**Background**

A consumer brand wants a small folding quadcopter with a camera, sold ready to fly to beginners and travellers and made for it under contract. Buyers carry it in a bag, film themselves and their surroundings, and often fly indoors. It competes mainly on price, so it must be cheap to make.

**Goals**

- Film in 1080p and send live video to a phone. The pilot tilts the view from level to straight down within 2 s.
- Hover for 0.3 h on a charge, drawing 22 W at a nominal 3.7 V.
- Hold its place at low height without satellite navigation.
- Unfold and fold by hand, with no tools or loose parts. Nothing may fold up under full motor torque.
- Let the owner swap the battery by hand and charge it from a 5 V USB supply.

**Constraints**

- Volume: 100,000 a year.
- Folded size: within 160 x 100 x 65 mm, standing on its own feet.
- Open size: no more than 400 mm across the rotor tips, measured diagonally.
- Mass: 166 g ready to fly, and in no case 250 g or more.
- Rotor speed: no more than 11,000 rpm in flight. A rotor that touches something should give way, and its blades must be replaceable with a small screwdriver.
- Handling: it should survive hard landings and a 1 m drop onto grass.
- Environment: dry, calm weather and indoor use, 0 to 40 °C.

**Design reasoning**

**Four large rotors in a small bag**

Hover power decides the layout. At 166 g each rotor lifts 0.41 N. With 120 mm rotors the ideal power is about 1.6 W each, or 6.3 W in all, so the 22 W allowance needs only 29 % overall efficiency. A rigid craft inside the 100 mm bag width could have rotors of 50 mm at most. Ideal power rises as the diameter falls, to 15 W, which at the same efficiency means 52 W and about 8 minutes from a 7.4 Wh cell. So the arms fold.

An arm of about 80 mm from hinge to motor, with its 19.2 mm pod, is 89 mm long. Two end to end along a flank take 178 mm, which is too long. Two abreast on one level give 42 + 2 x (8 + 19.2) = 96 mm, leaving under 2 mm a side for gaps and blades. I put the front hinges 20 mm above the rear ones instead. The front arms fold rearward over the rear arms, which fold forward. The price is an order of use: front arms open first and fold last, because the long front leg would otherwise run into an opened rear arm.

Folded, the craft measures 143 mm from the lens ring to the hindmost legs, 87 mm over the blades and 55 mm high. Open, the diagonal motors stand 236 mm apart, so the tips span 356 mm. Front and rear discs on one side clear each other by 28 mm. The two levels also set the legs: 34.5 mm below the front arms, 13.2 mm below the rear.

**Lift and blades**

I buy complete 1503 outrunners, 4,000 rpm per volt, and drive the rotors directly. I expect 0.9 N each on a full cell at 10,400 rpm, about twice the hover lift. A reducer would add parts and noise for torque I don't need: the peak is 9 mN m.

Each blade swings on a shoulder screw 5 mm from the shaft. Spin throws it straight, and a knock folds it back. The screw bottoms on the bell and leaves 0.15 mm of end play, so tightening cannot clamp the blade. At 11,000 rpm a 0.9 g blade centred 27 mm out pulls with about 32 N. At the root's 6 mm² or so that is 5 MPa, plus about 15 from lift. Glass-filled nylon bears about 100 and stays stiff at a section of about 1 mm.

**Arms that stay open**

A friction hinge wears loose and a release button adds parts. I use a detent: a steel spring lifts an acetal plunger into a notch under the arm's root at each end of travel. The open notch lies 0.4 mm beyond the stop, so the plunger stays on its 35° flank and keeps pushing. The spring is then 1.6 mm compressed at 6.8 N/mm, giving 11 N. Without counting friction it holds 10.9 N x tan 35° x 4.1 mm = 31 mN m, over three times the motor's peak. It also lifts the root against the cover's boss and takes up 0.25 mm of axial room that would otherwise let the arm droop.

The arm is a downward-open channel with 1.0 mm walls, closed by a lid that carries the leg. Three motor wires run inside and leave beside the hinge with slack for 117° of swing at the front and 115° at the rear. For a hard landing I take 180 g at 5 g on two legs, 4.4 N each. At the shallow root, 80 mm from the foot, the two walls alone have 2 x 6.9²/6 = 16 mm³, so 22 MPa. PC-ABS yields near 50 MPa and is tougher than ABS, which the lids and shells use.

**A view straight down**

The head tilts on trunnions in a yoke under the nose. A servo directly on the trunnion would need a 16 mm cheek on one side, where 8 mm is enough for bearings. I lay the servo behind the head and join them with three equal acetal gears spanning 17 mm. A torsion spring of about 1.6 mN m level and 3.2 mN m looking down keeps the teeth on one flank, so lash doesn't shake the picture. With 0.6 mN m for the head's weight, the servo sees under 4 of its rated 6 mN m. The sweeping corner of the head reaches 16.0 mm from an axis 18.4 mm up, so it clears a flat floor by 2.4 mm. Grass can use that up, so the firmware must level the head before landing. There is no stabilising; at this price the picture moves with the craft.

**Battery, boards and wiring**

The 2,000 mAh cell sits in a welded case, 79 x 34 x 16.4 mm, that slides in from the tail onto blade contacts. The last 6 mm stands out, so finger and thumb can pinch it. The charger is in the pack, under vents. A tray over the pack carries the main board. A downward optical flow sensor and a barometer hold position and height.

The twelve motor wires and two battery leads are soldered, which saves the height and cost of five connectors but makes an arm change a soldering job. The lamp, servo, flow sensor and video board plug into sockets with different pin counts, so their leads can't be swapped.

The power button is a tongue cut in the cover. As a beam, its 5.2 x 1.15 mm neck needs about 3.5 N besides the switch's own force. I trust that only roughly.

**Making and putting together**

At 100,000 a year the plastic parts are injection moulded. That asks for draft, walls near 1.1 mm, rounded inside corners, and a seam that steps down from nose to tail so both shells can form the hinge slots. Of the two shells only the cover needs a slide, for its overhanging nose.

Motors, lids and blades go onto the arms first. The lower shell then takes the sensor, video board, lamp and nose strip from above and the camera group from below. Detents, rear arms, tray, board and front arms follow from above. With the leads soldered, the cover closes over the opened front arms and six screws from below hold it. The same six open it for service.

**Check against the brief**

- Folded size: met, 143 x 87 x 55 of 160 x 100 x 65 mm, standing on four feet.
- Open span: met, 356 of 400 mm.
- Mass: missed by estimate. My tally is 180 g against 166 g, still to be weighed; the 250 g limit is met. The mouldings must lose those 14 g, over a sixth of their 80 g, and still survive the 1 m drop. Which walls can be thinned that far and still fill has to be worked out. The model doesn't have this yet, and it must be in before release.
- Hover power and 0.3 h: missed by estimate, to be tested. At 22 W, 0.3 h takes 6.6 of 7.4 Wh. If 22 W holds at 166 g, 180 g needs about 25 W, and 0.3 h would empty the cell. At 166 g, 11 % would be left for sag, cold and ageing. Whether that is enough has to be worked out, or a larger cell fitted.
- 3.7 V supply: met, one cell.
- Rotor speed: 10,400 rpm expected on a full cell, 5 % under the limit, to be tested; the firmware must cap it. A motor run without blades would exceed the limit.
- Camera: 1080p by the bought module; 90° at 60°/s takes 1.5 s, met. Live video to be tested.
- Arms held open: met, 31 against 9 mN m. At full torque the blades trail by about 2°.
- Folding by hand, pack swap and USB charging: met, without tools. By beam theory the latch needs 5 to 6 N under the thumb.
- Blades that give way: met. Replaceable with a small screwdriver: not yet met. The cross-recess screw, as drawn, needs fresh thread lock each time, without which a blade could fly off. So it must get a dry nylon locking patch, and spare blades must come with new screws; neither is specified yet.
- Position hold: to be tested. The centre of mass is estimated 3.6 mm ahead of the rotors' middle, so the front motors work slightly harder.
- Hard landing: 22 of about 50 MPa at the arm root in my load case; the ABS hinge posts are still to be worked out. The 1 m drop, 1.8 J, is to be tested, but by the same sum the roots yield at 11 g. Stopping at that takes 90 mm, more than grass gives, so they need a stronger section first.
- Dry use, 0 to 40 °C: no seals are fitted. The charger works with the cell at 0 to 45 °C, so at 40 °C the cell may warm by only 5 K; that and motor heat in the pods are to be tested.
- Cost: not costed; parts, moulds and assembly must be priced.

The transmitter's stop is only a command. Pulling the pack is the one hard disconnect. With a hung processor, that alone would mean reaching between spinning rotors, so the main board needs a watchdog circuit, which isn't drawn yet. Unless the control loop renews it within 50 ms, it must switch the motor bridges off by itself. In the air the craft then falls, but a hung processor couldn't hold it level anyway. When the radio link has been gone for 1 s, the firmware must land the craft and stop the rotors.

design.py (build123d, millimetres) builds the pieces and their assembly, and ends with product, the parts list, where each made piece names the folder of its shop programs. Its other words: bodies: what moves as one, the first standing still; joins: how the copies of a body hold; joints: a tree, each at 0 in the pose drawn; stops: copies that meet at the end of a range; couples: gears, screws, belts and cables; followers: pushed along until they touch; springs: their two ends; cables: drawn only; order: each copy with the way it comes from, and how far; show: about six seconds of the product at work; limbs: a latch, tab or flap that bends as part of its piece; yearly: how many are made in a year; spec: the ratings, loads, sizes and flows of such a product; drives: what moves each axis; tools: tool points with their payload; balances: it walks, flies, swims or balances. Part 1 of 3:

FILE: design.py
"""The nose points to -y, the craft's left side to +x."""
import math
from functools import cache

from build123d import *


# Mouldings
WALL, TUB_WALL, DECK_WALL = 1.15, 1.25, 1.4
DRAFT, PIN_DRAFT, SHUT_OFF = 0.8, 0.55, 3
PLAY, LEAD_IN = 0.2, 0.35
CORNER_R, RIB_END = 0.6, 0.45  # radii between two walls, and on a rib's free end
FOOT_R, LOW_FOOT_R = 0.35, 0.25  # at the feet of ribs and bosses, and where these stand close to a wall
SCREW, PILOT, CLEAR, SINK = 1.7, 1.35, 1.9, 3.5  # thread-forming screw, its pilot, clearance and head holes
FINE_SCREW, FINE_PILOT, FINE_CLEAR, FINE_SINK = 1.4, 1.1, 1.6, 3.0  # the camera's screws
BOSS, PILOT_DEPTH, FINE_DEPTH = 3.6, 5.6, 4.4

# Fuselage: heights above the floor, and half plans as (x, y, corner radius)
BELLY = 12.5
SEAM = 44.4  # shell seam round the nose
FORK = 24.4  # shell seam at the tail
HINGE_STEP = SEAM - FORK
CHIN = 34.5  # underside of the front ledges
LEDGE = 37.1  # their rim
FRONT, TAIL = -39.5, 65.5
NOSE_LEAN = 0.18  # the nose overhangs by this much a millimetre of height
NOSE_PLAN = [(0, -69.8, 50), (24.9, -64.2, 8), (28.1, -39, 120), (28.1, -15, 3), (17.5, -5, 1.5)]
TRUNK_PLAN = [(19.7, FRONT, 3), (21, 35, 400), (21, 63.5, 4)]
JAW_PLAN = [(18, 30, 0), (24.6, 40, 7), (34.6, 42.3, 4.2), (33.5, 60, 4.5), (21, TAIL, 12)]
HUMP_PLAN = [(0, -67.6, 44), (19.8, -63.2, 10), (21.2, -40, 120), (19.4, -10, 250), (19.4, 30, 0)]
HUMP_LEVEL, HUMP_SLOPE = 50, 52  # the raised centre has that plan at this height, and flanks of this angle
CROWN = dict(y=0, z=54, across=95, along=1500)  # summit and radii of the raised centre
DOME = dict(y=0, z=54.6, across=73, along=390)  # and of the swelling round the button, which rises from it in a curved crease
TAIL_DROOP = 240  # its radius behind the summit
DECK = dict(y=-39, z=51.4, across=220, along=650)  # and of the deck round it
JAW_EAVE, JAW_TOP = 28.8, 33.2
CHIN_LINE = [(-72, 39.4, 0), (-57, 38.9, 40), (-35, CHIN, 30), (0, CHIN, 0)]
SEAM_LINE = [(-90, SEAM), (-6.9, SEAM), (-6.4, LEDGE), (5, LEDGE), (25, FORK), (90, FORK)]  # along the waist
STRIP_LENGTH, STRIP_HEIGHT, STRIP_DEPTH = 44.8, 3.9, 2.6
STRIP_RIB = (13.5, -63.8)  # the front edge of the ribs that back it
BUTTON_Y, BUTTON_D, BUTTON_SLIT, BUTTON_ROOT = 6.2, 8.2, 0.6, 14.5
FOOT_PLAN = [(16.7, 33, 0), (19, 33, 0), (23.5, 41, 3), (23.5, 53, 0), (16.7, 53, 0)]  # a hollow foot under each rear hinge
FOOT_LOW, FOOT_SOLE, FOOT_LEAN = 7.7, (38, 47), 30  # its sole, and the lean of its ends
NOSE_SCREW, NOSE_JOINT = (22, -49), SEAM - 1  # and the height at which its two bosses meet
NOTCH_HALF, NOTCH_Y = 11, -36.5
TONGUE_X, TONGUE_Y = 19.6, 29

# Arms. Each is drawn from its hinge, with z = 0 under the root and y toward the motor
OPEN = dict(front=117, rear=115)
FRONT_HINGE, REAR_HINGE = (22.5, -19.5), (25.5, 44.5)
ROOT_Z, ROOT_HEIGHT, RING = LEDGE + PLAY, 6.9, 5.8
POST, POST_PLAY, SPIGOT, HUB, HINGE_SEAT = 4.3, 0.15, 3, 6.4, -2.2
ROOT_CEILING = ROOT_HEIGHT + 0.05  # the cover's boss, against which the detent spring lifts the root
ARM_WIDTH, ROOT_EDGE = 8, 0.7
POD_D, POD_HEIGHT, POD_WELL, POD_BLEND = 19.2, 8.6, 1.8, 3
ARMS = dict(
    front=dict(motor=(9.5, 78.8), flank=(10.2, 3.2), heel=(-35, 8), low=-2.8, top=9.1, step=16.3, cap=16.8, screws=(27, 62)),
    rear=dict(motor=(6.8, 80), flank=(10.9, 0), heel=(-43, 2.5), low=-4.1, top=8.8, step=15.7, cap=17.5, screws=(27, 63)),
)  # flank: x of the outer face at the hinge, and its angle; heel: where it leaves the ring, and its radius; step: start of the deep beam
# Detent: inboard of each post a steel spring lifts an acetal plunger into one of two notches under the root.
DETENT_RISE, DETENT_RAMP, DETENT_TIP = 1.1, 35, 0.6  # the nose's height in the notch, its flanks and its flat
DETENT_LEAD = 0.4  # the open notch lies this far on, so that the nose stays on its flank, 0.8 deep
TRACK, TRACK_SPAN, TRACK_FLOOR = (3.2, 5), (152, 306), 2.2  # radii of the notches; angles and thickness of the floor that has them
DETENT_R, DETENT_BODY, DETENT_WALL, DETENT_TRAVEL = 5.05, (3.2, 5.3), 1, 1.4  # the plunger's place, plan, walls and travel
SPRING_D, SPRING_WIRE, SPRING_COILS, SPRING_FREE, SPRING_FITTED = 3, 0.5, 6, 7.5, 6.2  # 6.8 N/mm
GATE_NOTCH, GATE_ROOM = 2.2, 0.7  # a notch in the guide's wall passes the scar of the plunger's gate: its width, and the room under the scar at full travel
SPRING_TOP = -0.15 - DETENT_WALL
SPRING_SEAT = SPRING_TOP - SPRING_FITTED
WIRE_R, WIRE_ANGLE, WIRE_SPREAD, WIRE_WINDOW = 4.0, 255, 16, 335  # where the phase wires leave the root
LEG_ANGLE, LEG_SEAT = 62, -0.3
LONG_LEG = [(9.8, 7.6, 7.4), (10.3, 4.6, 4.6)]  # distance from the motor, length and width: at the top and at the foot
SHORT_LEG = [(8, 4.6), (6, 3.2)]
LEG_CORE, LEG_PEG = [(10.1, 4.8, 5.2), (10.3, 2.6, 2.6)], 8  # the long leg's hollow, and how far the pod's peg reaches into it
COVER = 1.0

# Motors and propellers
BELL_D, BELL_LOW, BELL_TOP, BELL_ROOF = 18.4, 0.4, 7.3, 2.4
STATOR_D, STATOR_LOW, STATOR_HEIGHT, SHAFT = 15, 1.1, 3, 1.5  # 1503 outrunner
BASE_D, BASE_PCD, BASE_KEY, BEARING_D, BEARING_WIDTH = 14, 11, 30, 4, 2  # 681X bearings
BLADE_PITCH_R, BLADE_LENGTH = 5, 55
BLADE_BOSS_D, BLADE_BOSS_HEIGHT = 6, 4.9
PIVOT_HEAD, PIVOT_HEAD_HEIGHT, PIVOT_D, PIVOT_LENGTH, PIVOT_THREAD, PIVOT_RELIEF = 4.4, 1.1, 2.8, 3.9, 2.4, 0.4
BLADE_PLAY = 0.15
BLADE_ROWS = [  # span; y and z of the leading edge; y and z of the trailing edge; thickness
    (1.6, 1.8, 3.1, -1.8, 2.6, 1.8), (4.5, 2.5, 3.4, -2.9, 2.2, 1.7), (8, 4.2, 4.0, -5.6, 1.1, 1.5), (13, 5.7, 4.4, -7.9, 0.0, 1.4),
    (20, 5.8, 4.4, -8.2, -0.1, 1.3), (29, 5.1, 3.9, -7.3, 0.1, 1.15), (38, 4.2, 3.1, -6.1, 0.2, 1.0), (46, 3.3, 2.4, -4.9, 0.2, 0.9),
    (51, 2.5, 1.8, -3.9, 0.2, 0.9), (BLADE_LENGTH, 0.9, 1.1, -2.5, 0.3, 0.9)]
BLADE_OVERSWING = (127, 134)  # outer and inner blade: past straight out, until they meet
BLADE_CAMBER, BLADE_EDGE = 0.045, 0.2  # of the chord; thickness of the trailing edge
BLADE_WALL, BLADE_TAIL = 0.8, 0.85  # the section thins to the least wall that fills, and tapers from there over this length
AEROFOIL_NOSE = [(0, 0), (0.02, 0.45), (0.09, 0.84), (0.27, 1)]  # share of the chord, share of the greatest thickness

# Camera
TILT_Y, TILT_Z = -56.8, 18.4
HEAD_HALF, HEAD_HIGH, HEAD_BACK, HEAD_SPLIT, HEAD_BROW, HEAD_FACE = 11.4, 10, 10, 2.3, 9.6, 13.5
FACE_HALF, FACE_HIGH = 10.7, 8.6
BEZEL_D, LENS_D = 12.2, 4.8
HEAD_SCREW_X, HEAD_WALL, HEAD_BOSS, HEAD_SPIGOT = 7.4, 1.2, 3, 0.8
HEAD_SEAT = HEAD_SPLIT - HEAD_SPIGOT - HEAD_WALL
# A lug on the head's back lands on the lower yoke half when the head is pushed upward, ahead of the servo's own stop
LUG_X, LUG_WIDTH, LUG_REACH, LUG_TOP, LUG_ANGLE, LUG_PLAY = -9, 2, 11.4, 6, 20, 0.4  # its reach behind and its top above the axis, and the tilt at which it lands
YOKE_GAP, YOKE_BAR, YOKE_BACK = 11.8, 11.5, 33.5
YOKE_PLAN = [(19.7, -14, 0), (19.3, 2, 40), (16.6, 17, 20), (16.6, 38, 0)]
CHEEK_R, YOKE_TOP, YOKE_LOW, YOKE_WALL = 9.3, 7.6, 6.4, 1.0
CHEEK_FRONT = -10.2
CHEEK_SCREW = (15.4, -7.4)
YOKE_SCREWS, YOKE_SEAT, YOKE_DOWELS = [(11, 30.2), (-11, 30.2), (-12.5, 22.5)], -1.4, [(-16, 5.5), (3, 30.8)]
MODULE, TEETH, GEAR_WIDTH, GEAR_X = 0.5, 17, 1.6, 13.0  # tilt train
GEAR_STEP = MODULE * TEETH
TRUNNION, GEAR_BORE, GEAR_FLAT, IDLER_PIN, BEARING_PLAY = 4, 3, 1.0, 2, 0.1
# A torsion spring on the right trunnion turns the head upward with 1.6 mN m when level and 3.2 when looking down, so the teeth stay on one flank
BIAS_WIRE, BIAS_R, BIAS_TURNS, BIAS_PITCH, BIAS_PRELOAD = 0.3, 2.6, 5, 0.35, 90
BIAS_X, BIAS_LEG, BIAS_BEND, BIAS_SLOT = -15.5, 6.5, 0.5, 1  # its fixed leg's place and length, its tang's bend and slot
TANG_LEAN = math.degrees(math.asin((BIAS_SLOT - BIAS_WIRE) / TRUNNION))
TANG_LAG = math.degrees(math.asin(BIAS_BEND / (BIAS_R - BIAS_BEND)))
BIAS_ANGLE = 360 * BIAS_TURNS - TANG_LEAN - TANG_LAG
BIAS_LENGTH, TANG = BIAS_PITCH * BIAS_ANGLE / 360, BIAS_BEND / math.tan(math.radians(TANG_LAG)) + TRUNNION / 2
SERVO = (16, 14, 7)  # case along its shaft, length and thickness
SERVO_FACE, SERVO_LEAD, SERVO_HATCH = 10.6, (-7.2, 24.9), (3.6, 5.8)  # its face; place and size of the holes that pass its JST SH plug, 2.8 x 5
FLEX_WIDTH, FLEX_Y = 7, -39.3
FLEX_SOCKET_Y, FLEX_SOCKET_HEIGHT = -43.5, 3  # on top of the video module

# Battery, boards and their seats
PACK_WIDTH, PACK_HEIGHT, PACK_FRONT, PACK_WALL = 34, 16.4, -7.5, 1.1
PACK_GRIP = 6  # it stands so far out of the tail, to be pinched between the lid's lip and the latch
PACK_Z, PACK_LENGTH = BELLY + WALL + 0.1, TAIL + PACK_GRIP - PACK_FRONT
BAY_HALF, BAY_END = PACK_WIDTH / 2 + 0.25, 61
CELL, CELL_Y = (30, 50, 12), 8.2  # 123050 pouch cell
END_PAD, END_GAP = (28, 8, 2), 1.4  # foam at each end of the cell, and the room that it is squeezed into
LATCH_ROOT, LATCH_BARB, LATCH_WIDTH, LATCH_THICK, LATCH_DEPTH, LATCH_SWING = 51, 65.5, 14, 1.6, 1.05, 5.1  # about 5 N under the thumb free it
LATCH_PLAY = 0.4
THUMB_RIBS = [(6.7, 1.8), (3.9, 2.8), (1.1, 4.2)]  # distance from the latch's tip, and depth
PLUG_Z, PLUG_PITCH, SOCKET_DEPTH = 12.2, 5, 5.5  # above the pack's floor
CHARGER_Z, CHARGER_Y = 11.2, PACK_LENGTH - 7.5
TRAY_Z = PACK_Z + PACK_HEIGHT + PLAY
BULKHEAD, BULKHEAD_WALL = -10.7, 1.3
WAIST_SCREW, WAIST_SEAT, TRAY_SCREW = (16.2, BULKHEAD), 22.3, (22.1, 59.6)
BOARD_Z, BOARD_THICK, BOARD_HALF, BOARD_FRONT, BOARD_BACK = 38.2, 0.8, 15.5, -29.5, 53.5
BOARD_SCREWS = [(12.5, -3.5), (12.5, 30)]
PHASE_X, PHASE_Y, PHASE_PITCH = 13.8, dict(front=-23, rear=47), 3.7
SUPPLY_Y = (-21.5, -26)  # plus and minus
SOCKETS = dict(video=(-4.5, -6.8), lamp=(4.5, -6.8), servo=(-4.5, -1.4), flow=(4.5, -1.4))
SOCKET_HEIGHT = 4.3
ANTENNA = (0, 37)
SWITCH_Y, SWITCH_HEIGHT, SWITCH_GAP, SWITCH_TRAVEL, PLUNGER = 4.7, 4.3, 0.3, 0.25, 2.2
PHASE_WIRE, BEAD = 0.85, 1.6  # 26 AWG, and the height of the silicone over its solder joints
VIDEO_Y, VIDEO_Z, VIDEO_SCREW_X = -47.5, 43.6, 12
LAMP_Y, LAMP_Z, LAMP_SIZE = -60.5, 41.2, (30, 7, 0.8)
LAMP_HOLES = [(4.4, 1.6), (2.4, 1.6)]
LAMP_END_PLAY, LAMP_STOP = 0.25, 2.5  # at each end of the board, and the length of the rib that stops it there
BAROMETER, BAROMETER_FOAM = (11, 5.4), (7, 7, 3)
FLOW_Y, FLOW_Z, FLOW_SCREW_X = -16.2, BELLY + 7, 7

SIDES = (1, -1)
UP = (Align.CENTER, Align.CENTER, Align.MIN)
DOWN = (Align.CENTER, Align.CENTER, Align.MAX)
CUT, KEEP = Mode.SUBTRACT, Mode.INTERSECT


# ---------------------------------------------------------------- outlines and plain bodies
def tan(degrees):
    return math.tan(math.radians(degrees))


def polar(r, degrees, about=(0, 0)):
    return about[0] + r * math.cos(math.radians(degrees)), about[1] + r * math.sin(math.radians(degrees))


def both(half):
    """A whole plan from its +x half."""
    return [*half, *((-x, *rest) for x, *rest in reversed(half) if x)]


def rectangle(x0, x1, y0, y1, r=0):
    return [(x0, y0, r), (x1, y0, r), (x1, y1, r), (x0, y1, r)]


def outline(corners, inset=0):
    """The face inside corners (x, y, radius), listed anticlockwise, with its edges moved in by inset."""
    spots = [Vector(c[0], c[1]) for c in corners]
    ends = []
    for k, corner in enumerate(corners):
        a, b = (spots[k] - spots[k - 1]).normalized(), (spots[(k + 1) % len(spots)] - spots[k]).normalized()
        turn = math.atan2(a.cross(b).Z, a.dot(b))
        inward = Vector(0, 0, 1).cross(a + b).normalized()
        spot = spots[k] + inward * (inset / math.cos(turn / 2))
        if len(corner) > 2 and corner[2]:
            r = max(corner[2] - inset * math.copysign(1, turn), 0.2)
            run = r * abs(math.tan(turn / 2))
            ends.append((spot - a * run, spot + inward * math.copysign(r / math.cos(turn / 2) - r, turn), spot + b * run))
        else:
            ends.append((spot,))
    edges = []
    for here, after in zip(ends, ends[1:] + ends[:1]):
        if len(here) == 3:
            edges.append(Edge.make_three_point_arc(*here))
        if (after[0] - here[-1]).length > 1e-5:
            edges.append(Edge.make_line(here[-1], after[0]))
    return Face(Wire(edges))


def slab(corners, z0, z1, inset=0, draft=DRAFT):
    """That outline at z0, drawn out to z1 (up or down), narrowing by the draft."""
    prism = Solid.extrude(Pos(0, 0, z0) * outline(corners, inset), (0, 0, z1 - z0))
    if not draft:
        return prism
    flanks = [f for f in prism.faces() if abs(f.normal_at().Z) < 0.5]
    return prism.draft(flanks, Plane((0, 0, z0), z_dir=(0, 0, z1 - z0)), draft)


def across(corners, inset=0, x0=-60, x1=60):
    """A side view (y, z, radius), drawn out along x."""
    return Solid.extrude(Plane.YZ.offset(x0) * outline(corners, inset), (x1 - x0, 0, 0))


def box(x0, x1, y0, y1, z0, z1):
    return Solid.make_box(abs(x1 - x0), abs(y1 - y0), abs(z1 - z0), Plane((min(x0, x1), min(y0, y1), min(z0, z1))))


def peg(at, d, z0, z1, draft=DRAFT):
    """A round post or hole, d across at z0 and narrowing toward z1."""
    base, height = Plane((at[0], at[1], z0), z_dir=(0, 0, z1 - z0)), abs(z1 - z0)
    return Solid.make_cone(d / 2, d / 2 - height * tan(draft), height, base) if draft else Solid.make_cylinder(d / 2, height, base)


def pilot(at, z0, z1, d=PILOT):
    """A hole that a core pin leaves, from its mouth at z0."""
    return peg(at, d + abs(z1 - z0) * tan(PIN_DRAFT), z0, z1, PIN_DRAFT)


def mouth(at, d, z, inward, size=LEAD_IN):
    """The lead-in of a hole that opens at z and runs up (1) or down (-1) from there."""
    return peg(at, d + 2 * size, z, z + inward * (size + 0.2), 45)


def pin(at, d, z0, z1, draft=PIN_DRAFT, size=LEAD_IN):
    """A post with a lead-in at its tip z1."""
    post = peg(at, d, z0, z1, draft)
    return post.chamfer(size, None, [min(post.edges(), key=lambda e: abs((e @ 0.5).Z - z1))])


def band(r0, r1, z0, z1, draft=0):
    """A ring about the origin, thickening toward z1."""
    return peg((0, 0), 2 * r1, z0, z1, -draft) - peg((0, 0), 2 * r0, z0, z1, draft)


def rod(d, start, end):
    way = Vector(end) - Vector(start)
    return Solid.make_cylinder(d / 2, way.length, Plane(start, z_dir=way))


def rib(a, b, z0, z1, thick=1.1, r=0):
    """A drafted rib from a to b in plan, rooted at z0, and this thick at its free edge z1; r rounds its ends."""
    along = (Vector(*b) - Vector(*a)).normalized()
    side = Vector(-along.Y, along.X) * (thick / 2)
    corners = [Vector(*a) - side, Vector(*b) - side, Vector(*b) + side, Vector(*a) + side]
    return slab([(c.X, c.Y, r) for c in corners], z1, z0, draft=-0.6)


def pair(shape):
    return [shape, shape.mirror(Plane.YZ)]


def creases(solid, where):
    """The sharp edges that pass the test, each with the step from one face's normal to the other's."""
    beside = {edge: [] for edge in solid.edges() if not edge.wrapped.IsNull() and edge.length > 1e-6 and where(edge)}
    for face in solid.faces():
        for edge in face.edges():
            if edge in beside:
                beside[edge].append(face.normal_at(edge @ 0.5))
    return {edge: normals[0] - normals[1] for edge, normals in beside.items() if len(normals) == 2 and normals[0].dot(normals[1]) < 0.999}


def rounded(solid, radius, where):
    """Rounds the creases that pass the test."""
    return solid.solid().fillet(radius, list(creases(solid, where)))


def inside_corners(solid, where):
    """The hollow creases that pass the test."""
    return [edge for edge, step in creases(solid, where).items() if solid.is_inside(edge @ 0.5 + step.normalized() * 0.03)]


def add_blended(builder, features, within=None, radius=FOOT_R, where=lambda edge: True):
    """Adds ribs and bosses, trimmed to a body, and rounds the corners in which they meet the rest, as far as these pass the test."""
    trimmed = [feature & within if within else feature for feature in features]
    add(trimmed)
    on_one = lambda edge: any(whole.is_inside(edge @ 0.5, 1e-3) and kept.is_inside(edge @ 0.5, 1e-3) for whole, kept in zip(features, trimmed))
    fillet(inside_corners(builder.part, lambda edge: on_one(edge) and where(edge)), radius)


def lowest(edge):
    return min((edge @ t).Z for t in (0, 0.5, 1))


def highest(edge):
    return max((edge @ t).Z for t in (0, 0.5, 1))


def vault(y, z, across, along, drop=0):
    """All that lies under a doubly curved roof with its summit at y, z."""
    top, half, reach = z - drop, 45, math.degrees(90 / along)
    eave = top - half**2 / (2 * across)
    arc = Edge.make_bezier((-half, y, eave), (0, y, 2 * top - eave), (half, y, eave))
    section = Face(Wire([arc, *Wire.make_polygon([(half, y, eave), (half, y, 0), (-half, y, 0), (-half, y, eave)], close=False).edges()]))
    axis = Axis((0, y, top - along), (1, 0, 0))
    return Solid.revolve(section.rotate(axis, -reach), 2 * reach, axis)


# ---------------------------------------------------------------- fuselage
def nose_plan(z, wall=0):
    """The nose's outline at a height: its front leans forward, its sides have draft from the seam. Its corners stay round inside a wall."""
    lean, side = NOSE_LEAN * (z - SEAM), abs(z - SEAM) * tan(DRAFT)
    return both([(x - side * bool(x), y - lean if y < -50 else y - side * (y > -20), max(r, wall + 0.85)) for x, y, r in NOSE_PLAN])


def nose(z0, z1, inset=0):
    return Solid.make_loft([Pos(0, 0, z) * outline(nose_plan(z, inset), inset).outer_wire() for z in (z0, z1)], ruled=True)


def raised_centre(wall):
    """The long hump of the top cover: sloping flanks under a crown, drooping toward the tail."""
    foot = (20 - HUMP_LEVEL) * tan(HUMP_SLOPE) + wall / math.cos(math.radians(HUMP_SLOPE))
    ahead = (slab(both(HUMP_PLAN), 20, 55, foot, HUMP_SLOPE) & (vault(**CROWN, drop=wall) + vault(**DOME, drop=wall))) & box(-30, 30, -74, DOME["y"], 22, 60)
    if not wall:
        ahead = rounded(ahead, 3, lambda e: lowest(e) > 50 and (e @ 0.5).Y < DOME["y"] - 0.1 and (abs((e @ 0.5).X) > 14 or (e @ 0.5).Y < -50))
    axis = Axis((0, DOME["y"], DOME["z"] - TAIL_DROOP), (-1, 0, 0))
    return ahead + Solid.revolve(ahead.faces().sort_by(Axis.Y)[-1], 19, axis)


@cache
def cover_body(wall):
    """The top cover as one solid, or the room that lies this far inside it. The room runs on below the seam."""
    past, hump = 1 if wall else 0, raised_centre(wall)
    deck = (slab(nose_plan(SEAM, wall), SEAM - past, 54, wall) if wall else nose(SEAM, 54)) & vault(**DECK, drop=wall)
    spine = hump & (slab(both(TRUNK_PLAN), FORK - past, 58, wall) & box(-30, 30, -18, 70, 0, 60))
    brow = hump & (slab(nose_plan(SEAM), SEAM + 2, 58, wall + 0.7) & box(-30, 30, -70, -18, 0, 60))
    jaws = slab(both(JAW_PLAN), FORK - past, JAW_TOP - wall, wall)
    jaws &= slab(both(JAW_PLAN), FORK - 2, JAW_TOP + 0.2, (FORK - 2 - JAW_EAVE) * tan(30) + wall * 1.2, 30)
    jaws = rounded(jaws, CORNER_R if wall else 2, lambda e: lowest(e) > JAW_EAVE - 1 and abs((e @ 0.5).Z - (e @ 0).Z) < 0.5 and abs((e @ 0.5).X) > 19)
    deck = rounded(deck, CORNER_R if wall else 1.1, lambda e: lowest(e) > SEAM + 2)
    spine = rounded(spine, CORNER_R if wall else 1.1, lambda e: lowest(e) > 35 and (e @ 0.5).Y > -17.9)
    return (deck + brow) + (spine + jaws)


@cache
def shell_body(wall):
    """The lower shell as one solid, or the room that lies this far inside it. The room runs on above the seam."""
    past = 1 if wall else 0
    tub = slab(both(TRUNK_PLAN), LEDGE + 3, BELLY + wall, wall * TUB_WALL / WALL - (LEDGE + 3 - FORK) * tan(DRAFT))
    tub = rounded(tub, 2.6 - wall, lambda e: highest(e) < BELLY + 2)
    tub -= slab(rectangle(-NOTCH_HALF, NOTCH_HALF, -50, NOTCH_Y, 1.5), 0, SEAM, -wall - TILT_Z * tan(DRAFT))
    if wall:
        tub = rounded(tub, CORNER_R, lambda e: (e @ 0.5).Y < NOTCH_Y + 2 and abs((e @ 0.5).X) < NOTCH_HALF + 2 and lowest(e) < SEAM / 2)
    chin = nose(SEAM + past * 0.01, CHIN - 1, wall) & across([*CHIN_LINE, (0, 60), (-72, 60)], wall)
    jaws = slab(both(JAW_PLAN), FORK + past, CHIN - HINGE_STEP + wall, wall)
    chin = rounded(chin, CORNER_R if wall else 1.5, lambda e: highest(e) < 41)
    jaws = rounded(jaws, CORNER_R if wall else 1.5, lambda e: highest(e) < CHIN - HINGE_STEP + wall + 1)
    return tub + chin + jaws + pair(foot(wall))


def foot(wall):
    (front, back), top, run = FOOT_SOLE, CHIN - HINGE_STEP + 0.5 + wall, 20 * tan(FOOT_LEAN)
    body = slab(FOOT_PLAN, top, FOOT_LOW, wall, 1.5) & across([(front, FOOT_LOW), (back, FOOT_LOW), (back + run, FOOT_LOW + 20), (front - run, FOOT_LOW + 20)], wall)
    return body if wall else rounded(body, 0.8, lambda e: lowest(e) < top - 1)


def under_seam():
    return across([(-90, -30), (90, -30), *reversed(SEAM_LINE)], x0=-70, x1=70)


def on_hinges(shape, kind):
    """A shape that is drawn from an arm's hinge, set on the left and on the right hinge."""
    if kind == "front":
        return pair(Pos(*FRONT_HINGE, ROOT_Z) * shape)
    return pair(Pos(*REAR_HINGE, ROOT_Z - HINGE_STEP) * shape.mirror(Plane.XZ))


def flank(kind, y, inward=0):
    """A point on an arm's outer face, or this far in from it."""
    x, angle = ARMS[kind]["flank"]
    return x + y * tan(angle) - inward, y


def opened(kind, y, inward=0):
    """That point, when the arm stands open."""
    x, y = flank(kind, y, inward)
    return polar(math.hypot(x, y), math.degrees(math.atan2(y, x)) - OPEN[kind])


def arm_slots():
    """The slots in which the roots swing: from the stop that the opened arm meets, round to the waist."""
    slots = []
    for kind, reach in (("front", 13.6), ("rear", 9)):
        near, far = opened(kind, 1.5), opened(kind, 30)
        corners = [near, far, (far[0], reach), (-8, reach), (-8, near[1])]
        slots += on_hinges(slab(corners, -PLAY, ROOT_HEIGHT + 3, draft=-SHUT_OFF), kind)
    return slots


def detent_guides():
    """The pockets for plunger and spring, each with a lead-in, a pip that centres the spring, and a notch for the scar of the plunger's gate."""
    plan = plunger_plan(-DETENT_R)
    pocket = slab(plan, -PLAY, SPRING_SEAT, -PLAY / 2, PIN_DRAFT) + slab(plan, -PLAY - 0.35, 0, -PLAY / 2 + 0.03, -30)
    pocket -= peg((-DETENT_R, 0), SPRING_D - 2 * SPRING_WIRE - PLAY, SPRING_SEAT, SPRING_SEAT + 1.5, 12)
    pocket += slab(rectangle(-DETENT_R - DETENT_BODY[0] / 2 - TUB_WALL - 0.5, -DETENT_R, -GATE_NOTCH / 2, GATE_NOTCH / 2), SPRING_TOP - DETENT_TRAVEL - GATE_ROOM, 0, draft=-DRAFT)
    return [shape for kind in ARMS for shape in on_hinges(pocket, kind)]


def plunger_plan(x=0, r=0.9):
    """Two round corners, away from the post, let it go in one way only."""
    a, b = DETENT_BODY[0] / 2, DETENT_BODY[1] / 2
    return [(x - a, -b, r), (x + a, -b, 0), (x + a, b, 0), (x - a, b, r)]


def detent_tower():
    """The walls round a plunger's guide."""
    a, b = (size / 2 + PLAY / 2 + TUB_WALL for size in DETENT_BODY)
    return slab(rectangle(-DETENT_R - a, -DETENT_R + a, -b, b, 1), -PLAY, BELLY - ROOT_Z, draft=-PIN_DRAFT)


def strip_window(play=0):
    half, r = STRIP_LENGTH / 2, STRIP_HEIGHT / 2
    face = Plane.XZ.offset(56) * outline(rectangle(-half, half, SEAM - r, SEAM + r, r), play)
    return Solid.extrude(face, (0, -16, 0))


def battery_door():
    """The mouth of the battery bay, through both shells; its sides lean for the moulds' shut-off."""
    widest = BAY_HALF + (FORK - BELLY - WALL) * tan(SHUT_OFF)
    half = [(BAY_HALF, BELLY + WALL), (widest, FORK), (widest - (TRAY_Z - FORK) * tan(SHUT_OFF), TRAY_Z)]
    return Solid.extrude(Plane.XZ.offset(-58) * outline(both(half)), (0, 14, 0))


def button_slit():
    r, neck = BUTTON_D / 2, 2.6
    shapes = []
    for grow in (BUTTON_SLIT, 0):
        shapes.append(peg((0, BUTTON_Y), 2 * (r + grow), 50, 57, 0) + box(-neck - grow, neck + grow, BUTTON_Y, BUTTON_ROOT + (not grow), 50, 57))
    return shapes[0] - shapes[1]


def make_top_cover():
    inside = cover_body(WALL / 2)
    with BuildPart() as cover:
        add(cover_body(0))
        add(cover_body(WALL), mode=CUT)
        add(under_seam(), mode=CUT)
        fillet(inside_corners(cover.part, lambda e: highest(e) < JAW_TOP + 0.1 and not inside.is_inside(e @ 0.5) and lowest(e) > JAW_TOP - 0.1), CORNER_R)  # where the jaws grow from the spine
        # bosses for the hinges and the screws, and the lamp board's keepers
        ceiling = ROOT_Z + ROOT_CEILING
        bosses = [(REAR_HINGE, ceiling - HINGE_STEP, HUB - PLAY), (NOSE_SCREW, NOSE_JOINT, BOSS), (WAIST_SCREW, TRAY_Z + WALL, BOSS)]
        hub = (HUB - PLAY) / 2  # the rear hinge's boss is tied to the jaw's front wall
        features = [Pos(*REAR_HINGE) * Rot(0, 0, 25) * slab(rectangle(-hub, hub, -3 * hub, hub, hub), FORK, 35, draft=-0.6)]
        features += [peg(at, d, z, 56, -0.6) for at, z, d in bosses[1:]] + [peg(FRONT_HINGE, HUB, ceiling, 56, -DRAFT)]
        features += [rib((6, LAMP_Y - 1), (6, LAMP_Y + 2), 56, LAMP_Z + LAMP_SIZE[1] + 0.1, r=RIB_END)]
        add_blended(cover, [shape for feature in features for shape in pair(feature)], inside)
        add(pair(peg(REAR_HINGE, 2 * hub - PLAY, FORK, bosses[0][1], 0)))
        for at, z, d in bosses:
            add(pair(pilot(at, z, z + PILOT_DEPTH)), mode=CUT)
        add(pair(peg(FRONT_HINGE, POST, ceiling, ceiling + SPIGOT + 1, PIN_DRAFT) + mouth(FRONT_HINGE, POST, ceiling, 1)), mode=CUT)  # sockets for the front posts
        # the button's plunger stands clear of the switch until it is pressed
        add(peg((0, SWITCH_Y), PLUNGER, BOARD_Z + BOARD_THICK + SWITCH_HEIGHT + SWITCH_GAP, DOME["z"] - WALL / 2, -0.6))
        add([strip_window(), battery_door(), button_slit()], mode=CUT)
    return cover.part


def camera_bay():
    """The opening in floor and front wall that takes the yoke."""
    half, back, low, top = YOKE_PLAN[-1][0] + 0.4, TILT_Y + YOKE_BACK + 0.5, BELLY - 12, TILT_Z + YOKE_TOP
    flanks = outline(both([(half - (z - TILT_Z) * tan(SHUT_OFF), z) for z in (low, top)]))
    bay = Solid.extrude(Plane.XZ.offset(50) * flanks, (0, 30, 0)) & slab(rectangle(-25, 25, -48, back), low, top, -12 * tan(DRAFT))
    return rounded(bay, CORNER_R, lambda e: (e @ 0.5).Y > back - 1 and highest(e) > low + 1)


def servo_hatch(z0, z1):
    (x, y), (a, b) = SERVO_LEAD, SERVO_HATCH
    return slab(rectangle(x - a / 2, x + a / 2, y - b / 2, y + b / 2, 0.5), z0, z1, draft=0)


def shell_sinks():
    """Holes for screw heads, pilot holes and the hollows under the front detents, which all open downward."""
    sinks = pair(peg(NOSE_SCREW, SINK, NOSE_JOINT - 1.2, 30, -DRAFT))
    sinks += pair(peg(WAIST_SCREW, SINK, WAIST_SEAT, BELLY - 1, -0.5))
    sinks += on_hinges(peg((0, 0), SINK, HINGE_SEAT, HINGE_SEAT - 2, 0), "rear")
    sinks += on_hinges(slab(rectangle(-DETENT_R - 1.6, -DETENT_R + 1, -2.2, 2.2, 0.8), SPRING_SEAT - DETENT_WALL, BELLY - 1 - ROOT_Z, draft=-PIN_DRAFT), "front")
    return sinks + [pilot((x, TILT_Y + y), TILT_Z + YOKE_TOP - 0.2, TILT_Z + YOKE_TOP + PILOT_DEPTH) for x, y in YOKE_SCREWS]


def lamp_seat():
    """A rib that backs the nose strip and holds the lamp board in its slot, and a stop at the board's end, each with a lead-in."""
    x, y = STRIP_RIB
    front, back, end = LAMP_Y - LAMP_SIZE[2] - PLAY / 2, LAMP_Y + PLAY / 2, LAMP_SIZE[0] / 2 + LAMP_END_PLAY
    funnel = lambda x1, y0, y1: slab(rectangle(0, x1, y0, y1), SEAM - 2 * LEAD_IN, SEAM + 2, draft=-30)
    keeper = rib(STRIP_RIB, (x, LAMP_Y + 2.2), 37, SEAM + 1.5, 1.2) - box(0, end, front, back, LAMP_Z, 50)
    stop = rib((end, (front + back) / 2), (end + LAMP_STOP, (front + back) / 2), 37, SEAM + 1.5)
    return [keeper - [funnel(end, front, back), funnel(end, y - 2, y - 0.05)], stop - funnel(end - 0.05, y, LAMP_Y + 2)]


def make_lower_shell():
    inside, floor, shelf = shell_body(WALL / 2), BELLY + WALL / 2, TILT_Z + YOKE_TOP
    bay_back = TILT_Y + YOKE_BACK + 0.9
    with BuildPart() as shell:
        add(shell_body(0))
        # ribs along the belly
        add_blended(shell, [box(x - 0.5, x + 0.5, -6, 46, BELLY - 0.6, floor) for x in range(-12, 13, 4)])
        add(on_hinges(slab(rectangle(-3.6, 3.2, -3.2, 3.2, 1.5), CHIN + WALL / 2 - ROOT_Z, HINGE_SEAT - 1.5, draft=3), "rear"))  # pads that sink the hinge screws
        add(shell_body(WALL), mode=CUT)
        add(under_seam(), mode=KEEP)
        fillet(inside_corners(shell.part, lambda e: CHIN - 0.1 < lowest(e) < LEDGE and not inside.is_inside(e @ 0.5)), CORNER_R)  # where the chin grows from the trunk
        add([*arm_slots(), strip_window(), battery_door()], mode=CUT)

        # towers for the detents, the back wall of the camera bay and the deck over it, with its bosses for the yoke
        mounts, boss_top = [(x, TILT_Y + y) for x, y in YOKE_SCREWS], shelf + PILOT_DEPTH + 1
        add_blended(shell, on_hinges(detent_tower(), "front"), inside, where=lambda e: lowest(e) < CHIN)
        add_blended(shell, on_hinges(detent_tower(), "rear"), inside, LOW_FOOT_R)
        add_blended(shell, [rib((-15.5, bay_back), (15.5, bay_back), BELLY, shelf + DECK_WALL, 1.3)], inside, CORNER_R, lambda e: (e @ 0.5).Y > bay_back + 0.6)
        add_blended(shell, [box(-15.5, 15.5, FRONT, bay_back, shelf, shelf + DECK_WALL)], inside, 0.5, lambda e: lowest(e) > shelf + 1 and (e @ 0.5).Y < NOTCH_Y + 2)
        add(box(-15.5, 15.5, bay_back - 2, bay_back, shelf - 1, shelf))  # stock for the bay's round corner
        add_blended(shell, [peg(at, BOSS, shelf + 0.5, boss_top) for at in mounts[:-1]])
        # battery guides, and bosses for the tray, the nose screws and the video module
        features = [shape for y in (2, 16, TONGUE_Y) for shape in pair(rib((BAY_HALF + 0.15, y), (23, y), BELLY, FORK - 2, 1.3, RIB_END))]
        features += pair(peg(TRAY_SCREW, BOSS, FORK, CHIN - HINGE_STEP, -DRAFT))
        features += pair(peg(NOSE_SCREW, SINK + 2, NOSE_JOINT, 35, -DRAFT)) + pair(peg((VIDEO_SCREW_X, VIDEO_Y), BOSS, VIDEO_Z, 35, -DRAFT))
        add_blended(shell, features, inside)
        add_blended(shell, pair(rib(NOSE_SCREW, (29, NOSE_SCREW[1]), 35, NOSE_JOINT, 2.2)), inside, LOW_FOOT_R)
        # pillars for the waist screws, the bulkhead between them and the pack's stops
        (x, y), r = WAIST_SCREW, SINK / 2 + 0.95
        add_blended(shell, pair(slab(rectangle(x - r, 26, y - r, y + r, r), TRAY_Z, BELLY, draft=-0.6)), inside, CORNER_R)
        shoulders = pair(slab(rectangle(8.5, 20, BULKHEAD - 2, BULKHEAD + 2), BELLY + 9, TRAY_Z + 1, draft=-0.6))
        add_blended(shell, [rib((-14, BULKHEAD), (14, BULKHEAD), floor, TRAY_Z, BULKHEAD_WALL) - shoulders], radius=0.5)
        add_blended(shell, pair(rib((10, BULKHEAD), (10, PACK_FRONT - 0.1), floor, BELLY + 8, 1.4)))

        # stops for the opened arms, and ribs in the ledges
        features = []
        for kind in ARMS:
            low, back = CHIN - ROOT_Z, -WALL / 2 - 0.13
            features += on_hinges(rib(opened(kind, 4.5, back), opened(kind, 22, back), low, SEAM - ROOT_Z, WALL), kind)
            features += on_hinges(rib(polar(2.6, -70), polar(22, -65 if kind == "rear" else -80), low, -PLAY), kind)
            features += on_hinges(rib(polar(2.6, -15), polar(12, -15), low, -PLAY), kind)
        # ribs that back the nose strip and hold the lamp board
        features += [shape for feature in lamp_seat() for shape in pair(feature)]
        features += [peg(mounts[-1], BOSS, shelf + 0.5, boss_top), rib(mounts[-1], (1 - NOTCH_HALF, NOTCH_Y - 0.8), shelf + 0.5, boss_top, 2.4)]
        add([feature & inside for feature in features])
        add([camera_bay(), Pos(0, TILT_Y) * servo_hatch(shelf - 1, shelf + 2)], mode=CUT)

        # at each hinge a seat for the root, and the post: at the front it runs on into the cover, at the rear a screw passes through it
        for kind in ARMS:
            add(on_hinges(peg((0, 0), HUB - 0.6, -PLAY, HINGE_SEAT, -PIN_DRAFT), kind))
            add(on_hinges(pin((0, 0), POST, -PLAY, ROOT_CEILING + SPIGOT * (kind == "front"), size=0.3), kind))
        add(detent_guides(), mode=CUT)
        add(on_hinges(pilot((0, 0), ROOT_CEILING + SPIGOT, -1.6, CLEAR), "front"), mode=CUT)
        add(on_hinges(pilot((0, 0), 8, -4, CLEAR + 0.05), "rear") + pair(pilot(WAIST_SCREW, TRAY_Z, WAIST_SEAT, CLEAR)), mode=CUT)

        # tongues that line up the cover's tail
        tongue = [(TONGUE_X - 1, FORK - 2), (TONGUE_X + 0.6, FORK - 2), (TONGUE_X + 0.6, FORK - 0.1), (TONGUE_X, FORK - 0.1), (TONGUE_X, FORK + 1.2), (TONGUE_X - 0.5, FORK + 2), (TONGUE_X - 1, FORK + 2)]
        add(pair(Solid.extrude(Plane.XZ.offset(-TONGUE_Y - 0.6) * outline(tongue), (0, -1.2, 0))))

        # the battery plug's slot and the tray's pilot holes
        add(slab(rectangle(-4.6, 4.6, BULKHEAD - 2, BULKHEAD + 2), PACK_Z + PLUG_Z - 2.5, TRAY_Z + 1, draft=-DRAFT), mode=CUT)
        add(pair(pilot(TRAY_SCREW, FORK, FORK - PILOT_DEPTH)), mode=CUT)

        # flow sensor's seat and window, vents, the latch's window and the way for the camera's flex
        add_blended(shell, pair(peg((FLOW_SCREW_X, FLOW_Y), BOSS, FLOW_Z, floor, -DRAFT)), radius=CORNER_R)
        add(pair(pilot((FLOW_SCREW_X, FLOW_Y), FLOW_Z, FLOW_Z - PILOT_DEPTH)), mode=CUT)
        add(pair(pilot((VIDEO_SCREW_X, VIDEO_Y), VIDEO_Z, VIDEO_Z - PILOT_DEPTH)), mode=CUT)
        with BuildSketch(Plane.XY.offset(BELLY - 1)):
            with Locations((0, 20)), GridLocations(4, 12, 6, 4):
                Rectangle(1.8, 9.5)
            with Locations((0, FLOW_Y)):
                Circle(3)
            with Locations((0, PACK_FRONT + LATCH_BARB + LATCH_PLAY - 2.2)):
                Rectangle(LATCH_WIDTH + 1, 4.4)
        extrude(amount=WALL + 1.5, mode=CUT)
        add([*shell_openings(), *shell_sinks(), *pair(peg(NOSE_SCREW, CLEAR, 40, 46, 0))], mode=CUT)
    return shell.part


def shell_openings():
    """The slot for the camera's flex, and the end of the floor, which leaves the latch free for a thumb."""
    return [box(-FLEX_WIDTH / 2 - 1, FLEX_WIDTH / 2 + 1, FLEX_Y - 1.5, FLEX_Y + 1.5, 33, 39), box(-BAY_HALF, BAY_HALF, BAY_END, 72, BELLY - 2, BELLY + WALL + 0.5)]


def make_nose_strip():
    skin = nose(SEAM - 4, SEAM + 4)
    core = slab(nose_plan(SEAM), SEAM - 5, SEAM + 5, STRIP_DEPTH, 0)
    flange = slab(nose_plan(SEAM), SEAM - 5, SEAM + 5, STRIP_DEPTH - 1, 0) & box(-19, 19, -80, -56, SEAM - STRIP_HEIGHT / 2 - 0.7, SEAM + STRIP_HEIGHT / 2 + 0.7)
    with BuildPart() as strip:
        add(skin & strip_window(0.05))
        add(flange)
        add(core, mode=CUT)
    return strip.part


TRAY_ENDS = (BULKHEAD - 3, BAY_END + 1.3)


def behind_tray():
    back = TRAY_ENDS[1]
    return across([(back, FORK), (back + 40, FORK), (back + 40, FORK + 10), (back - 10 * tan(SHUT_OFF), FORK + 10)])


def tray_body(wall, round_edges=True):
    """The tray as one block, or the room that lies this far inside it and runs on past its ends."""
    (front, back), half, past = TRAY_ENDS, BAY_HALF + 0.1 + WALL - wall, 1 if wall else 0
    body = slab(rectangle(-half, half, front - past, back + 0.5 + past), FORK, TRAY_Z + WALL - wall)
    return rounded(body, WALL * 1.5 - wall, lambda e: lowest(e) > FORK + 1 and abs((e @ 0.5).X) > 1) if round_edges else body


def make_battery_tray():
    (front, back), top = TRAY_ENDS, TRAY_Z + WALL
    with BuildPart() as tray:
        add(tray_body(0))
        add(tray_body(0, False) & box(-30, 30, front - 1, PACK_FRONT + 1, FORK, top))
        x, y = TRAY_SCREW
        add_blended(tray, pair(slab(rectangle(BAY_HALF - 1, x + 2.3, y - 2.4, y + 2.4, 1), FORK, FORK + WALL, draft=0)))
        add(tray_body(WALL), mode=CUT)
        add([*tray_gaps(), behind_tray()], mode=CUT)
        add(across([(front - 1, FORK - 1), (PACK_FRONT + 4, FORK - 1), (PACK_FRONT + 1, TRAY_Z), (front - 1, TRAY_Z)]), mode=CUT)
        for at in BOARD_SCREWS:
            add_blended(tray, pair(peg(at, BOSS, BOARD_Z, top - 0.5, -DRAFT)), radius=CORNER_R)
            add(pair(pilot(at, BOARD_Z, BOARD_Z - PILOT_DEPTH - 0.2)), mode=CUT)
        add_blended(tray, [peg((0, SWITCH_Y), 2.2, BOARD_Z, top - 0.5, -DRAFT)], radius=CORNER_R)  # backs the board under the switch
        with BuildSketch(Plane.XY.offset(FORK - 1)):
            with Locations((0, 17)), GridLocations(15, 1, 2, 1):
                RectangleRounded(12.5, 19, 2)
            with Locations((0, -2.5)):
                RectangleRounded(18, 7.5, 2)
            with Locations((0, 46)):
                RectangleRounded(22, 25, 2)
            with Locations(*[(side * x, y) for x, y in (WAIST_SCREW, TRAY_SCREW) for side in SIDES]):
                Circle(CLEAR / 2)
        extrude(amount=top + 2 - FORK, mode=CUT)
    return tray.part


def tray_gaps():
    """Windows for the rear arms' wires; the skirts run on under them, to guide the pack and keep the wires off it."""
    return pair(slab(rectangle(15.5, 30, 40, 54.5), FORK + 4, TRAY_Z + 3, draft=-3))


def detent_wedge(x0, x1, z0, z1):
    """The nose's flanks between two heights."""
    low, high = (DETENT_TIP / 2 + (DETENT_RISE - z) / tan(DETENT_RAMP) for z in (z0, z1))
    return across([(-low, z0), (low, z0), (high, z1), (-high, z1)], x0=x0, x1=x1)


def make_detent_plunger():
    """A saddle over the spring. Its nose follows the track's curve round the post, which stands toward +x; its legs guide it and end its travel."""
    shoulder = SPRING_TOP + DETENT_WALL
    with BuildPart() as plunger:
        add([slab(plunger_plan(), SPRING_TOP, shoulder, draft=0), slab(plunger_plan(), SPRING_TOP, SPRING_SEAT + DETENT_TRAVEL, draft=PIN_DRAFT)])
        add(slab(rectangle(-3, 3, -SPRING_D / 2 - 0.1, SPRING_D / 2 + 0.1), SPRING_TOP, SPRING_SEAT, draft=-PIN_DRAFT), mode=CUT)
        nose = Pos(DETENT_R, 0) * band(TRACK[0] + PLAY, TRACK[1] - PLAY, shoulder, DETENT_RISE + 1)
        add(nose & detent_wedge(-1, DETENT_BODY[0] / 2 - 0.05, shoulder, DETENT_RISE))
    return plunger.part


def make_detent_spring():
    with BuildPart() as spring:
        Cylinder(SPRING_D / 2, SPRING_FITTED, align=UP)
        Cylinder(SPRING_D / 2 - SPRING_WIRE, SPRING_FITTED, align=UP, mode=CUT)
    return spring.part


# ---------------------------------------------------------------- arms
def arm_plan(kind):
    """Ring, heel, beam and neck, up to 4 mm short of the middle of the pod."""
    arm = ARMS[kind]
    (heel, heel_r), neck, end = arm["heel"], 140, arm["motor"][1] - 4
    sweep = (360 + heel - neck) / 2

    def tangent_meets(angle, inward):
        start, way = Vector(*polar(RING, angle)), Vector(*polar(1, angle + 90))
        run = (flank(kind, start.Y, inward)[0] - start.X) / (way.X - way.Y * tan(arm["flank"][1]))
        return tuple(start + way * run)[:2]

    ring = [(*polar(RING / math.cos(math.radians(sweep / 2)), neck + sweep * k), RING) for k in (0.5, 1.5)]
    return [*ring, (*tangent_meets(heel, 0), heel_r), flank(kind, end), flank(kind, end, ARM_WIDTH), (*tangent_meets(neck, ARM_WIDTH), 4)]


def arm_underside(kind, lift=0):
    """The line of the arm's lower rim in side view: under the root, down the step, and along the beam."""
    low, step, shift = ARMS[kind]["low"], ARMS[kind]["step"], lift * 0.42
    return [(-30, lift), (step + shift, lift), (step + 1 - low + shift, low + lift), (120, low + lift)]


def under_arm(kind, lift=0):
    return across([(-30, -70), (120, -70), *reversed(arm_underside(kind, lift))])


def leg_place(kind):
    return Pos(*ARMS[kind]["motor"]) * Rot(0, 0, LEG_ANGLE)


def leg_section(r, length, width, inset=0):
    return outline(rectangle(r - length / 2, r + length / 2, -width / 2, width / 2, 1.2), inset)

@cache
def arm_body(kind, wall):
    """The arm as one solid, or the room that lies this far inside it. Both run on below the rim."""
    arm = ARMS[kind]
    motor, low = arm["motor"], arm["low"] - (2 if wall else 1)
    pod_top, slack = arm["low"] + POD_HEIGHT, wall - (0 - low) * tan(DRAFT)
    beam = slab(arm_plan(kind), low, ROOT_HEIGHT - wall, slack)
    end, ridge = motor[1] - 4, wall + (ROOT_HEIGHT - wall) * tan(DRAFT)
    cap_plan = [flank(kind, arm["cap"], ARM_WIDTH), flank(kind, arm["cap"]), flank(kind, end), flank(kind, end, ARM_WIDTH)]
    cap = slab(cap_plan, ROOT_HEIGHT - wall, arm["top"] - wall, ridge, 33)
    cap = rounded(cap, CORNER_R if wall else 1.2, lambda e: lowest(e) > arm["top"] - wall - 0.1)
    beam = rounded(beam, CORNER_R if wall else ROOT_EDGE, lambda e: lowest(e) > ROOT_HEIGHT - wall - 0.1 and (e @ 0.5).Y < end - 1)
    beam += slab(cap_plan, ROOT_HEIGHT - wall, ROOT_HEIGHT - wall - 1, ridge, -DRAFT)
    beam += cap
    # the beam ramps down to the pod, clear of the bell
    beam -= Solid.make_cone(POD_D / 2 - 0.2 + wall * 1.4, POD_D / 2 + 7.8 + wall * 1.4, 8, Plane((*motor, pod_top)))
    if wall:
        beam -= peg(motor, POD_D - 0.4 + 2 * wall, pod_top - POD_WELL - wall, pod_top + 1, 0)
    pod = peg(motor, POD_D - 2 * wall, low, pod_top - (POD_WELL + wall) * bool(wall))
    if wall:
        return beam + rounded(pod, CORNER_R, lambda e: lowest(e) > low + 1)
    return beam + pod + [pod_blend(kind, side, low) for side in SIDES]


def pod_blend(kind, side, low):
    """The hollow blend from the beam's outer (1) or inner (-1) face into the pod."""
    arm, r = ARMS[kind], POD_BLEND
    motor, top = Vector(*arm["motor"]), arm["low"] + POD_HEIGHT
    along, out = Vector(*polar(1, 90 - arm["flank"][1])), Vector(*polar(side, -arm["flank"][1]))
    aside = (Vector(*flank(kind, 0, ARM_WIDTH * (side < 0))) - motor).dot(out) - low * tan(DRAFT) + r
    centre = motor + out * aside - along * math.sqrt((POD_D / 2 + r) ** 2 - aside**2)
    corners = [centre, centre - out * (r + 0.5), motor][::-side]
    return slab([(c.X, c.Y) for c in corners], low, top, draft=0) - peg(tuple(centre), 2 * r + 0.02, low, top, -DRAFT)


def arm_notches(kind):
    """The two detent notches under the ring, folded and open; a skin of the ring hides them."""
    notch = detent_wedge(-TRACK[1] - 1, -1, -0.1, DETENT_RISE + 0.1)
    return [notch & band(*TRACK, -1, 2), (Rot(0, 0, OPEN[kind]) * Pos(0, -DETENT_LEAD) * notch) & band(*TRACK, -1, 2)]


def sector(start, end):
    """A slice of the root between two angles; its ends lean for the mould's shut-off."""
    return slab([(0, 0), *(polar(12, start + (end - start) * k / 3) for k in range(4))], 0, ROOT_HEIGHT + 1, draft=-SHUT_OFF)


def wire_well(end=TRACK_SPAN[1]):
    """The hollow over the detent track, open upward, in which the wires lie slack."""
    return band(TRACK[0] + 0.15, TRACK[1] - 0.35, TRACK_FLOOR, ROOT_HEIGHT + 1, PIN_DRAFT) & sector(TRACK_SPAN[0], end)


def hinge_bore():
    """It narrows upward, as its post does."""
    return peg((0, 0), POST + POST_PLAY, 0, ROOT_HEIGHT, PIN_DRAFT) + mouth((0, 0), POST + POST_PLAY, 0, 1, 0.3)


def long_leg_core(inset=0):
    rows = zip((LEG_SEAT + 0.5, 2.8 - ROOT_Z), LEG_CORE)
    return leg_place("front") * Solid.make_loft([Pos(0, 0, z) * leg_section(*row, inset).outer_wire() for z, row in rows], ruled=True)


def peg_bore():
    return leg_place("front") * peg((LEG_CORE[0][0], 0), 2, LEG_SEAT - LEG_PEG, LEG_SEAT + 1.5, PIN_DRAFT)


def leg_socket(kind):
    """The room under the front pod's lug, into which the long leg reaches."""
    r, length, width = LONG_LEG[0]
    return leg_place(kind) * box(5, r + length, -width / 2 - 0.1, width / 2 + 0.1, -12, LEG_SEAT)


def arm(kind):
    size = ARMS[kind]
    motor, low = size["motor"], size["low"]
    pod_top = low + POD_HEIGHT
    with BuildPart() as part:
        add(arm_body(kind, 0))
        if kind == "front":  # the lug on which the long leg bears
            r, length, width = LONG_LEG[0]
            lug = slab(rectangle(r - 2.4, r + length / 2, -width / 2, width / 2, 1.2), LEG_SEAT, pod_top, draft=1.5)
            slope = Solid.extrude(Plane.XZ.offset(-5) * outline([(POD_D / 2 - 0.7, pod_top + 0.1), (r + length / 2 + 1, LEG_SEAT + 2), (20, 9), (8, 9)]), (0, -10, 0))
            add(leg_place(kind) * (lug - slope))
            add(leg_socket(kind), mode=CUT)
        add(arm_body(kind, 1.0), mode=CUT)
        add(under_arm(kind), mode=CUT)
        if kind == "front":  # a hollow peg in the long leg takes the side loads of a landing
            r, length, width = LEG_CORE[0]
            spigot = (long_leg_core(0.08) & box(-30, 60, 60, 110, LEG_SEAT - LEG_PEG, LEG_SEAT)).solid()
            add(spigot.chamfer(0.3, None, spigot.edges().group_by(Axis.Z)[0]))
            add(leg_place(kind) * slab(rectangle(r - length / 2, r + length / 2, -width / 2, width / 2, 1.2), LEG_SEAT, pod_top - POD_WELL - 0.9, draft=-0.6))
            add(peg_bore(), mode=CUT)
        # hub round the hinge post, bosses for the cover, and a rib that stiffens the root, from the hub to the first boss
        bosses = [flank(kind, y, ARM_WIDTH / 2) for y in size["screws"]]
        spine = [(1.1, 1.6), flank(kind, 13, ARM_WIDTH / 2 + 0.2), flank(kind, size["screws"][0] - 1, ARM_WIDTH / 2)]
        web = [(x + way * 0.7, y, 3 * (y == 13)) for way, line in ((1, spine), (-1, spine[::-1])) for x, y in line]
        features = [peg((0, 0), HUB, 0, ROOT_HEIGHT - 0.5, -0.5), *(peg(at, BOSS - 0.2, low + 2.6, size["top"], -0.5) for at in bosses)]
        add_blended(part, features, arm_body(kind, 0.5), 0.5)
        add_blended(part, [slab(web, COVER + 0.05, size["top"], draft=-PIN_DRAFT)], arm_body(kind, 0.5), LOW_FOOT_R)
        add([pilot(at, low + 2.6, low + 2.6 + PILOT_DEPTH) for at in bosses], mode=CUT)
        # the detent track with its notches, and the wires' way out
        add(band(TRACK[0] - 0.2, TRACK[1] + 0.1, 0, ROOT_HEIGHT - 0.5) & sector(TRACK_SPAN[0] - 12, TRACK_SPAN[1]))
        add([hinge_bore(), *arm_notches(kind), wire_well(WIRE_WINDOW)], mode=CUT)
        # the motor's well, with holes for its screws, clip and wires
        add(rounded(peg(motor, POD_D - 2.4, pod_top - POD_WELL, pod_top + 0.5, 0), CORNER_R, lambda e: highest(e) < pod_top), mode=CUT)
        # three ribs centre the motor's base, and a fourth keys it
        for angle, r in [*((90 + 120 * k, BASE_D / 2 + 0.1) for k in range(3)), (BASE_KEY, BASE_D / 2 - 0.7)]:
            side = [(r, -0.2), (POD_D / 2 - 1, -0.2), (POD_D / 2 - 1, POD_WELL - 0.3), (r + 0.5, POD_WELL - 0.3), (r, POD_WELL - 0.8)]
            add(Pos(*motor, pod_top - POD_WELL) * Rot(0, 0, angle - 90) * across(side, x0=-0.5, x1=0.5))
        with BuildSketch(Plane((*motor, pod_top - POD_WELL - 1.5))):
            Circle(2.6)
            with PolarLocations(BASE_PCD / 2, 3, 90):
                Circle(0.9)
            with Locations((0, -6)):
                SlotOverall(4.6, 2.6)
        extrude(amount=2, mode=CUT)
    return part.part


def cover_sinks(kind):
    low = ARMS[kind]["low"]
    return [peg(flank(kind, y, ARM_WIDTH / 2), SINK - 0.1, low - 1, low + 1.6, 0) for y in ARMS[kind]["screws"]]


def leg_core(kind):
    """The hollow of the leg, open upward."""
    size = ARMS[kind]
    if kind == "front":
        return long_leg_core()
    return Pos(*size["motor"]) * slab(rectangle(-3, 3, -1.3, 1.3, 0.8), size["low"] + COVER + 0.5, size["low"] - 6.5, draft=3.5)


def arm_cover(kind):
    """The lid of the arm's wire channel, with its leg."""
    size = ARMS[kind]
    motor, low = size["motor"], size["low"]
    floor = -ROOT_Z + (HINGE_STEP if kind == "rear" else 0)
    with BuildPart() as part:
        add(slab(arm_plan(kind), low - 1, 3, 1.12, 0) & box(-20, 30, 9, 100, -20, 20))
        add(peg(motor, POD_D - 2.25, low - 1, 3, 0))
        add(under_arm(kind, COVER), mode=KEEP)
        add(under_arm(kind), mode=CUT)
        for y in size["screws"]:  # cups for the screws' heads
            add(peg(flank(kind, y, ARM_WIDTH / 2), SINK + 1.8, low + 0.5, low + 2.6, 0))
            add(peg(flank(kind, y, ARM_WIDTH / 2), CLEAR, low, low + 3, 0), mode=CUT)
        add(cover_sinks(kind), mode=CUT)
        if kind == "front":
            leg = Solid.make_loft([Pos(0, 0, z) * leg_section(*row).outer_wire() for z, row in zip((low + 0.5, floor), LONG_LEG)], ruled=True)
            leg += Solid.extrude(Pos(0, 0, low + 0.5) * leg_section(*LONG_LEG[0]), (0, 0, LEG_SEAT - low - 0.5))
            flute = Solid.make_cone(0.9, 1.7, 26, Plane((LONG_LEG[0][0] - 3.7, 0, low - 26), z_dir=(-0.045, 0, 1)))
            add(leg_place(kind) * (rounded(leg, 0.8, lambda e: highest(e) < floor + 0.1) - flute))
        else:
            leg = Solid.make_loft([Pos(0, 0, z) * leg_section(0, *row).outer_wire() for z, row in zip((low + 0.3, floor), SHORT_LEG)], ruled=True)
            add(Pos(*motor) * rounded(leg, 0.8, lambda e: highest(e) < floor + 0.1))
            reach = low + POD_HEIGHT - POD_WELL - 1.05  # ribs carry a landing up to the pod's floor
            add([rib(polar(3.6, angle, motor), polar(7.2, angle, motor), low + 0.5, reach) for angle in range(0, 360, 60)])
        add(leg_core(kind), mode=CUT)
    return part.part


def mirrored(shape, plane=Plane.YZ):
    with BuildPart() as part:
        add(shape)
        mirror(about=plane, mode=Mode.REPLACE)
    return part.part


def make_front_arm_left():
    return arm("front")


def make_front_arm_right():
    return mirrored(arm("front"))


def make_rear_arm_left():
    return mirrored(arm("rear"))


def make_rear_arm_right():
    return arm("rear")


def make_front_leg_left():
    return arm_cover("front")


def make_front_leg_right():
    return mirrored(arm_cover("front"))


def make_rear_leg_left():
    return mirrored(arm_cover("rear"))


def make_rear_leg_right():
    return arm_cover("rear")


# ---------------------------------------------------------------- propellers
def camber_point(row, t):
    """The point of a section's camber line at the share t of its chord."""
    span, lead_y, lead_z, trail_y, trail_z, thick = row
    return Vector(span, lead_y + t * (trail_y - lead_y), lead_z + t * (trail_z - lead_z) + 4 * t * (1 - t) * BLADE_CAMBER * (lead_y - trail_y))


def blade_section(row):
    """A cambered aerofoil with a round nose, and a tail that tapers to a thin trailing edge."""
    span, lead_y, lead_z, trail_y, trail_z, thick = row
    body = 1 - BLADE_TAIL / (lead_y - trail_y)
    stations = [*((t, share * thick) for t, share in AEROFOIL_NOSE), (0.62, BLADE_WALL + 0.62 * (thick - BLADE_WALL)), (1, BLADE_WALL)]
    upper, lower = ([camber_point(row, t * body) + Vector(0, 0, up * height / 2) for t, height in stations] for up in SIDES)
    steps = [math.sqrt(t) for t, height in stations]
    skin = Edge.make_spline(lower[:0:-1] + upper, parameters=[-step for step in steps[:0:-1]] + steps)
    tail = [upper[-1], *(camber_point(row, 1) + Vector(0, 0, up * BLADE_EDGE / 2) for up in SIDES), lower[-1]]
    return Wire([skin, *(Edge.make_line(a, b) for a, b in zip(tail, tail[1:]))])


def make_blade_ccw():
    with BuildPart() as blade:
        add(Solid.make_loft([blade_section(row) for row in BLADE_ROWS]))
        Cylinder(BLADE_BOSS_D / 2, BLADE_BOSS_HEIGHT, align=UP)
        fillet(blade.edges().filter_by(GeomType.CIRCLE).group_by(Axis.Z)[-1], 0.3)
        with Locations((0, 0, BLADE_BOSS_HEIGHT)):
            CounterBoreHole((PIVOT_D + PLAY) / 2, (PIVOT_HEAD + PLAY) / 2, BLADE_BOSS_HEIGHT - PIVOT_LENGTH + BLADE_PLAY)
    return blade.part


def make_blade_cw():
    return mirrored(make_blade_ccw(), Plane.XZ)


def cross_recess(arm=1.25, web=0.3):
    quarter = [(arm, -web), (arm, web), (web, web)]
    return [point for k in range(4) for point in (polar(math.hypot(x, y), math.degrees(math.atan2(y, x)) + 90 * k) for x, y in quarter)]
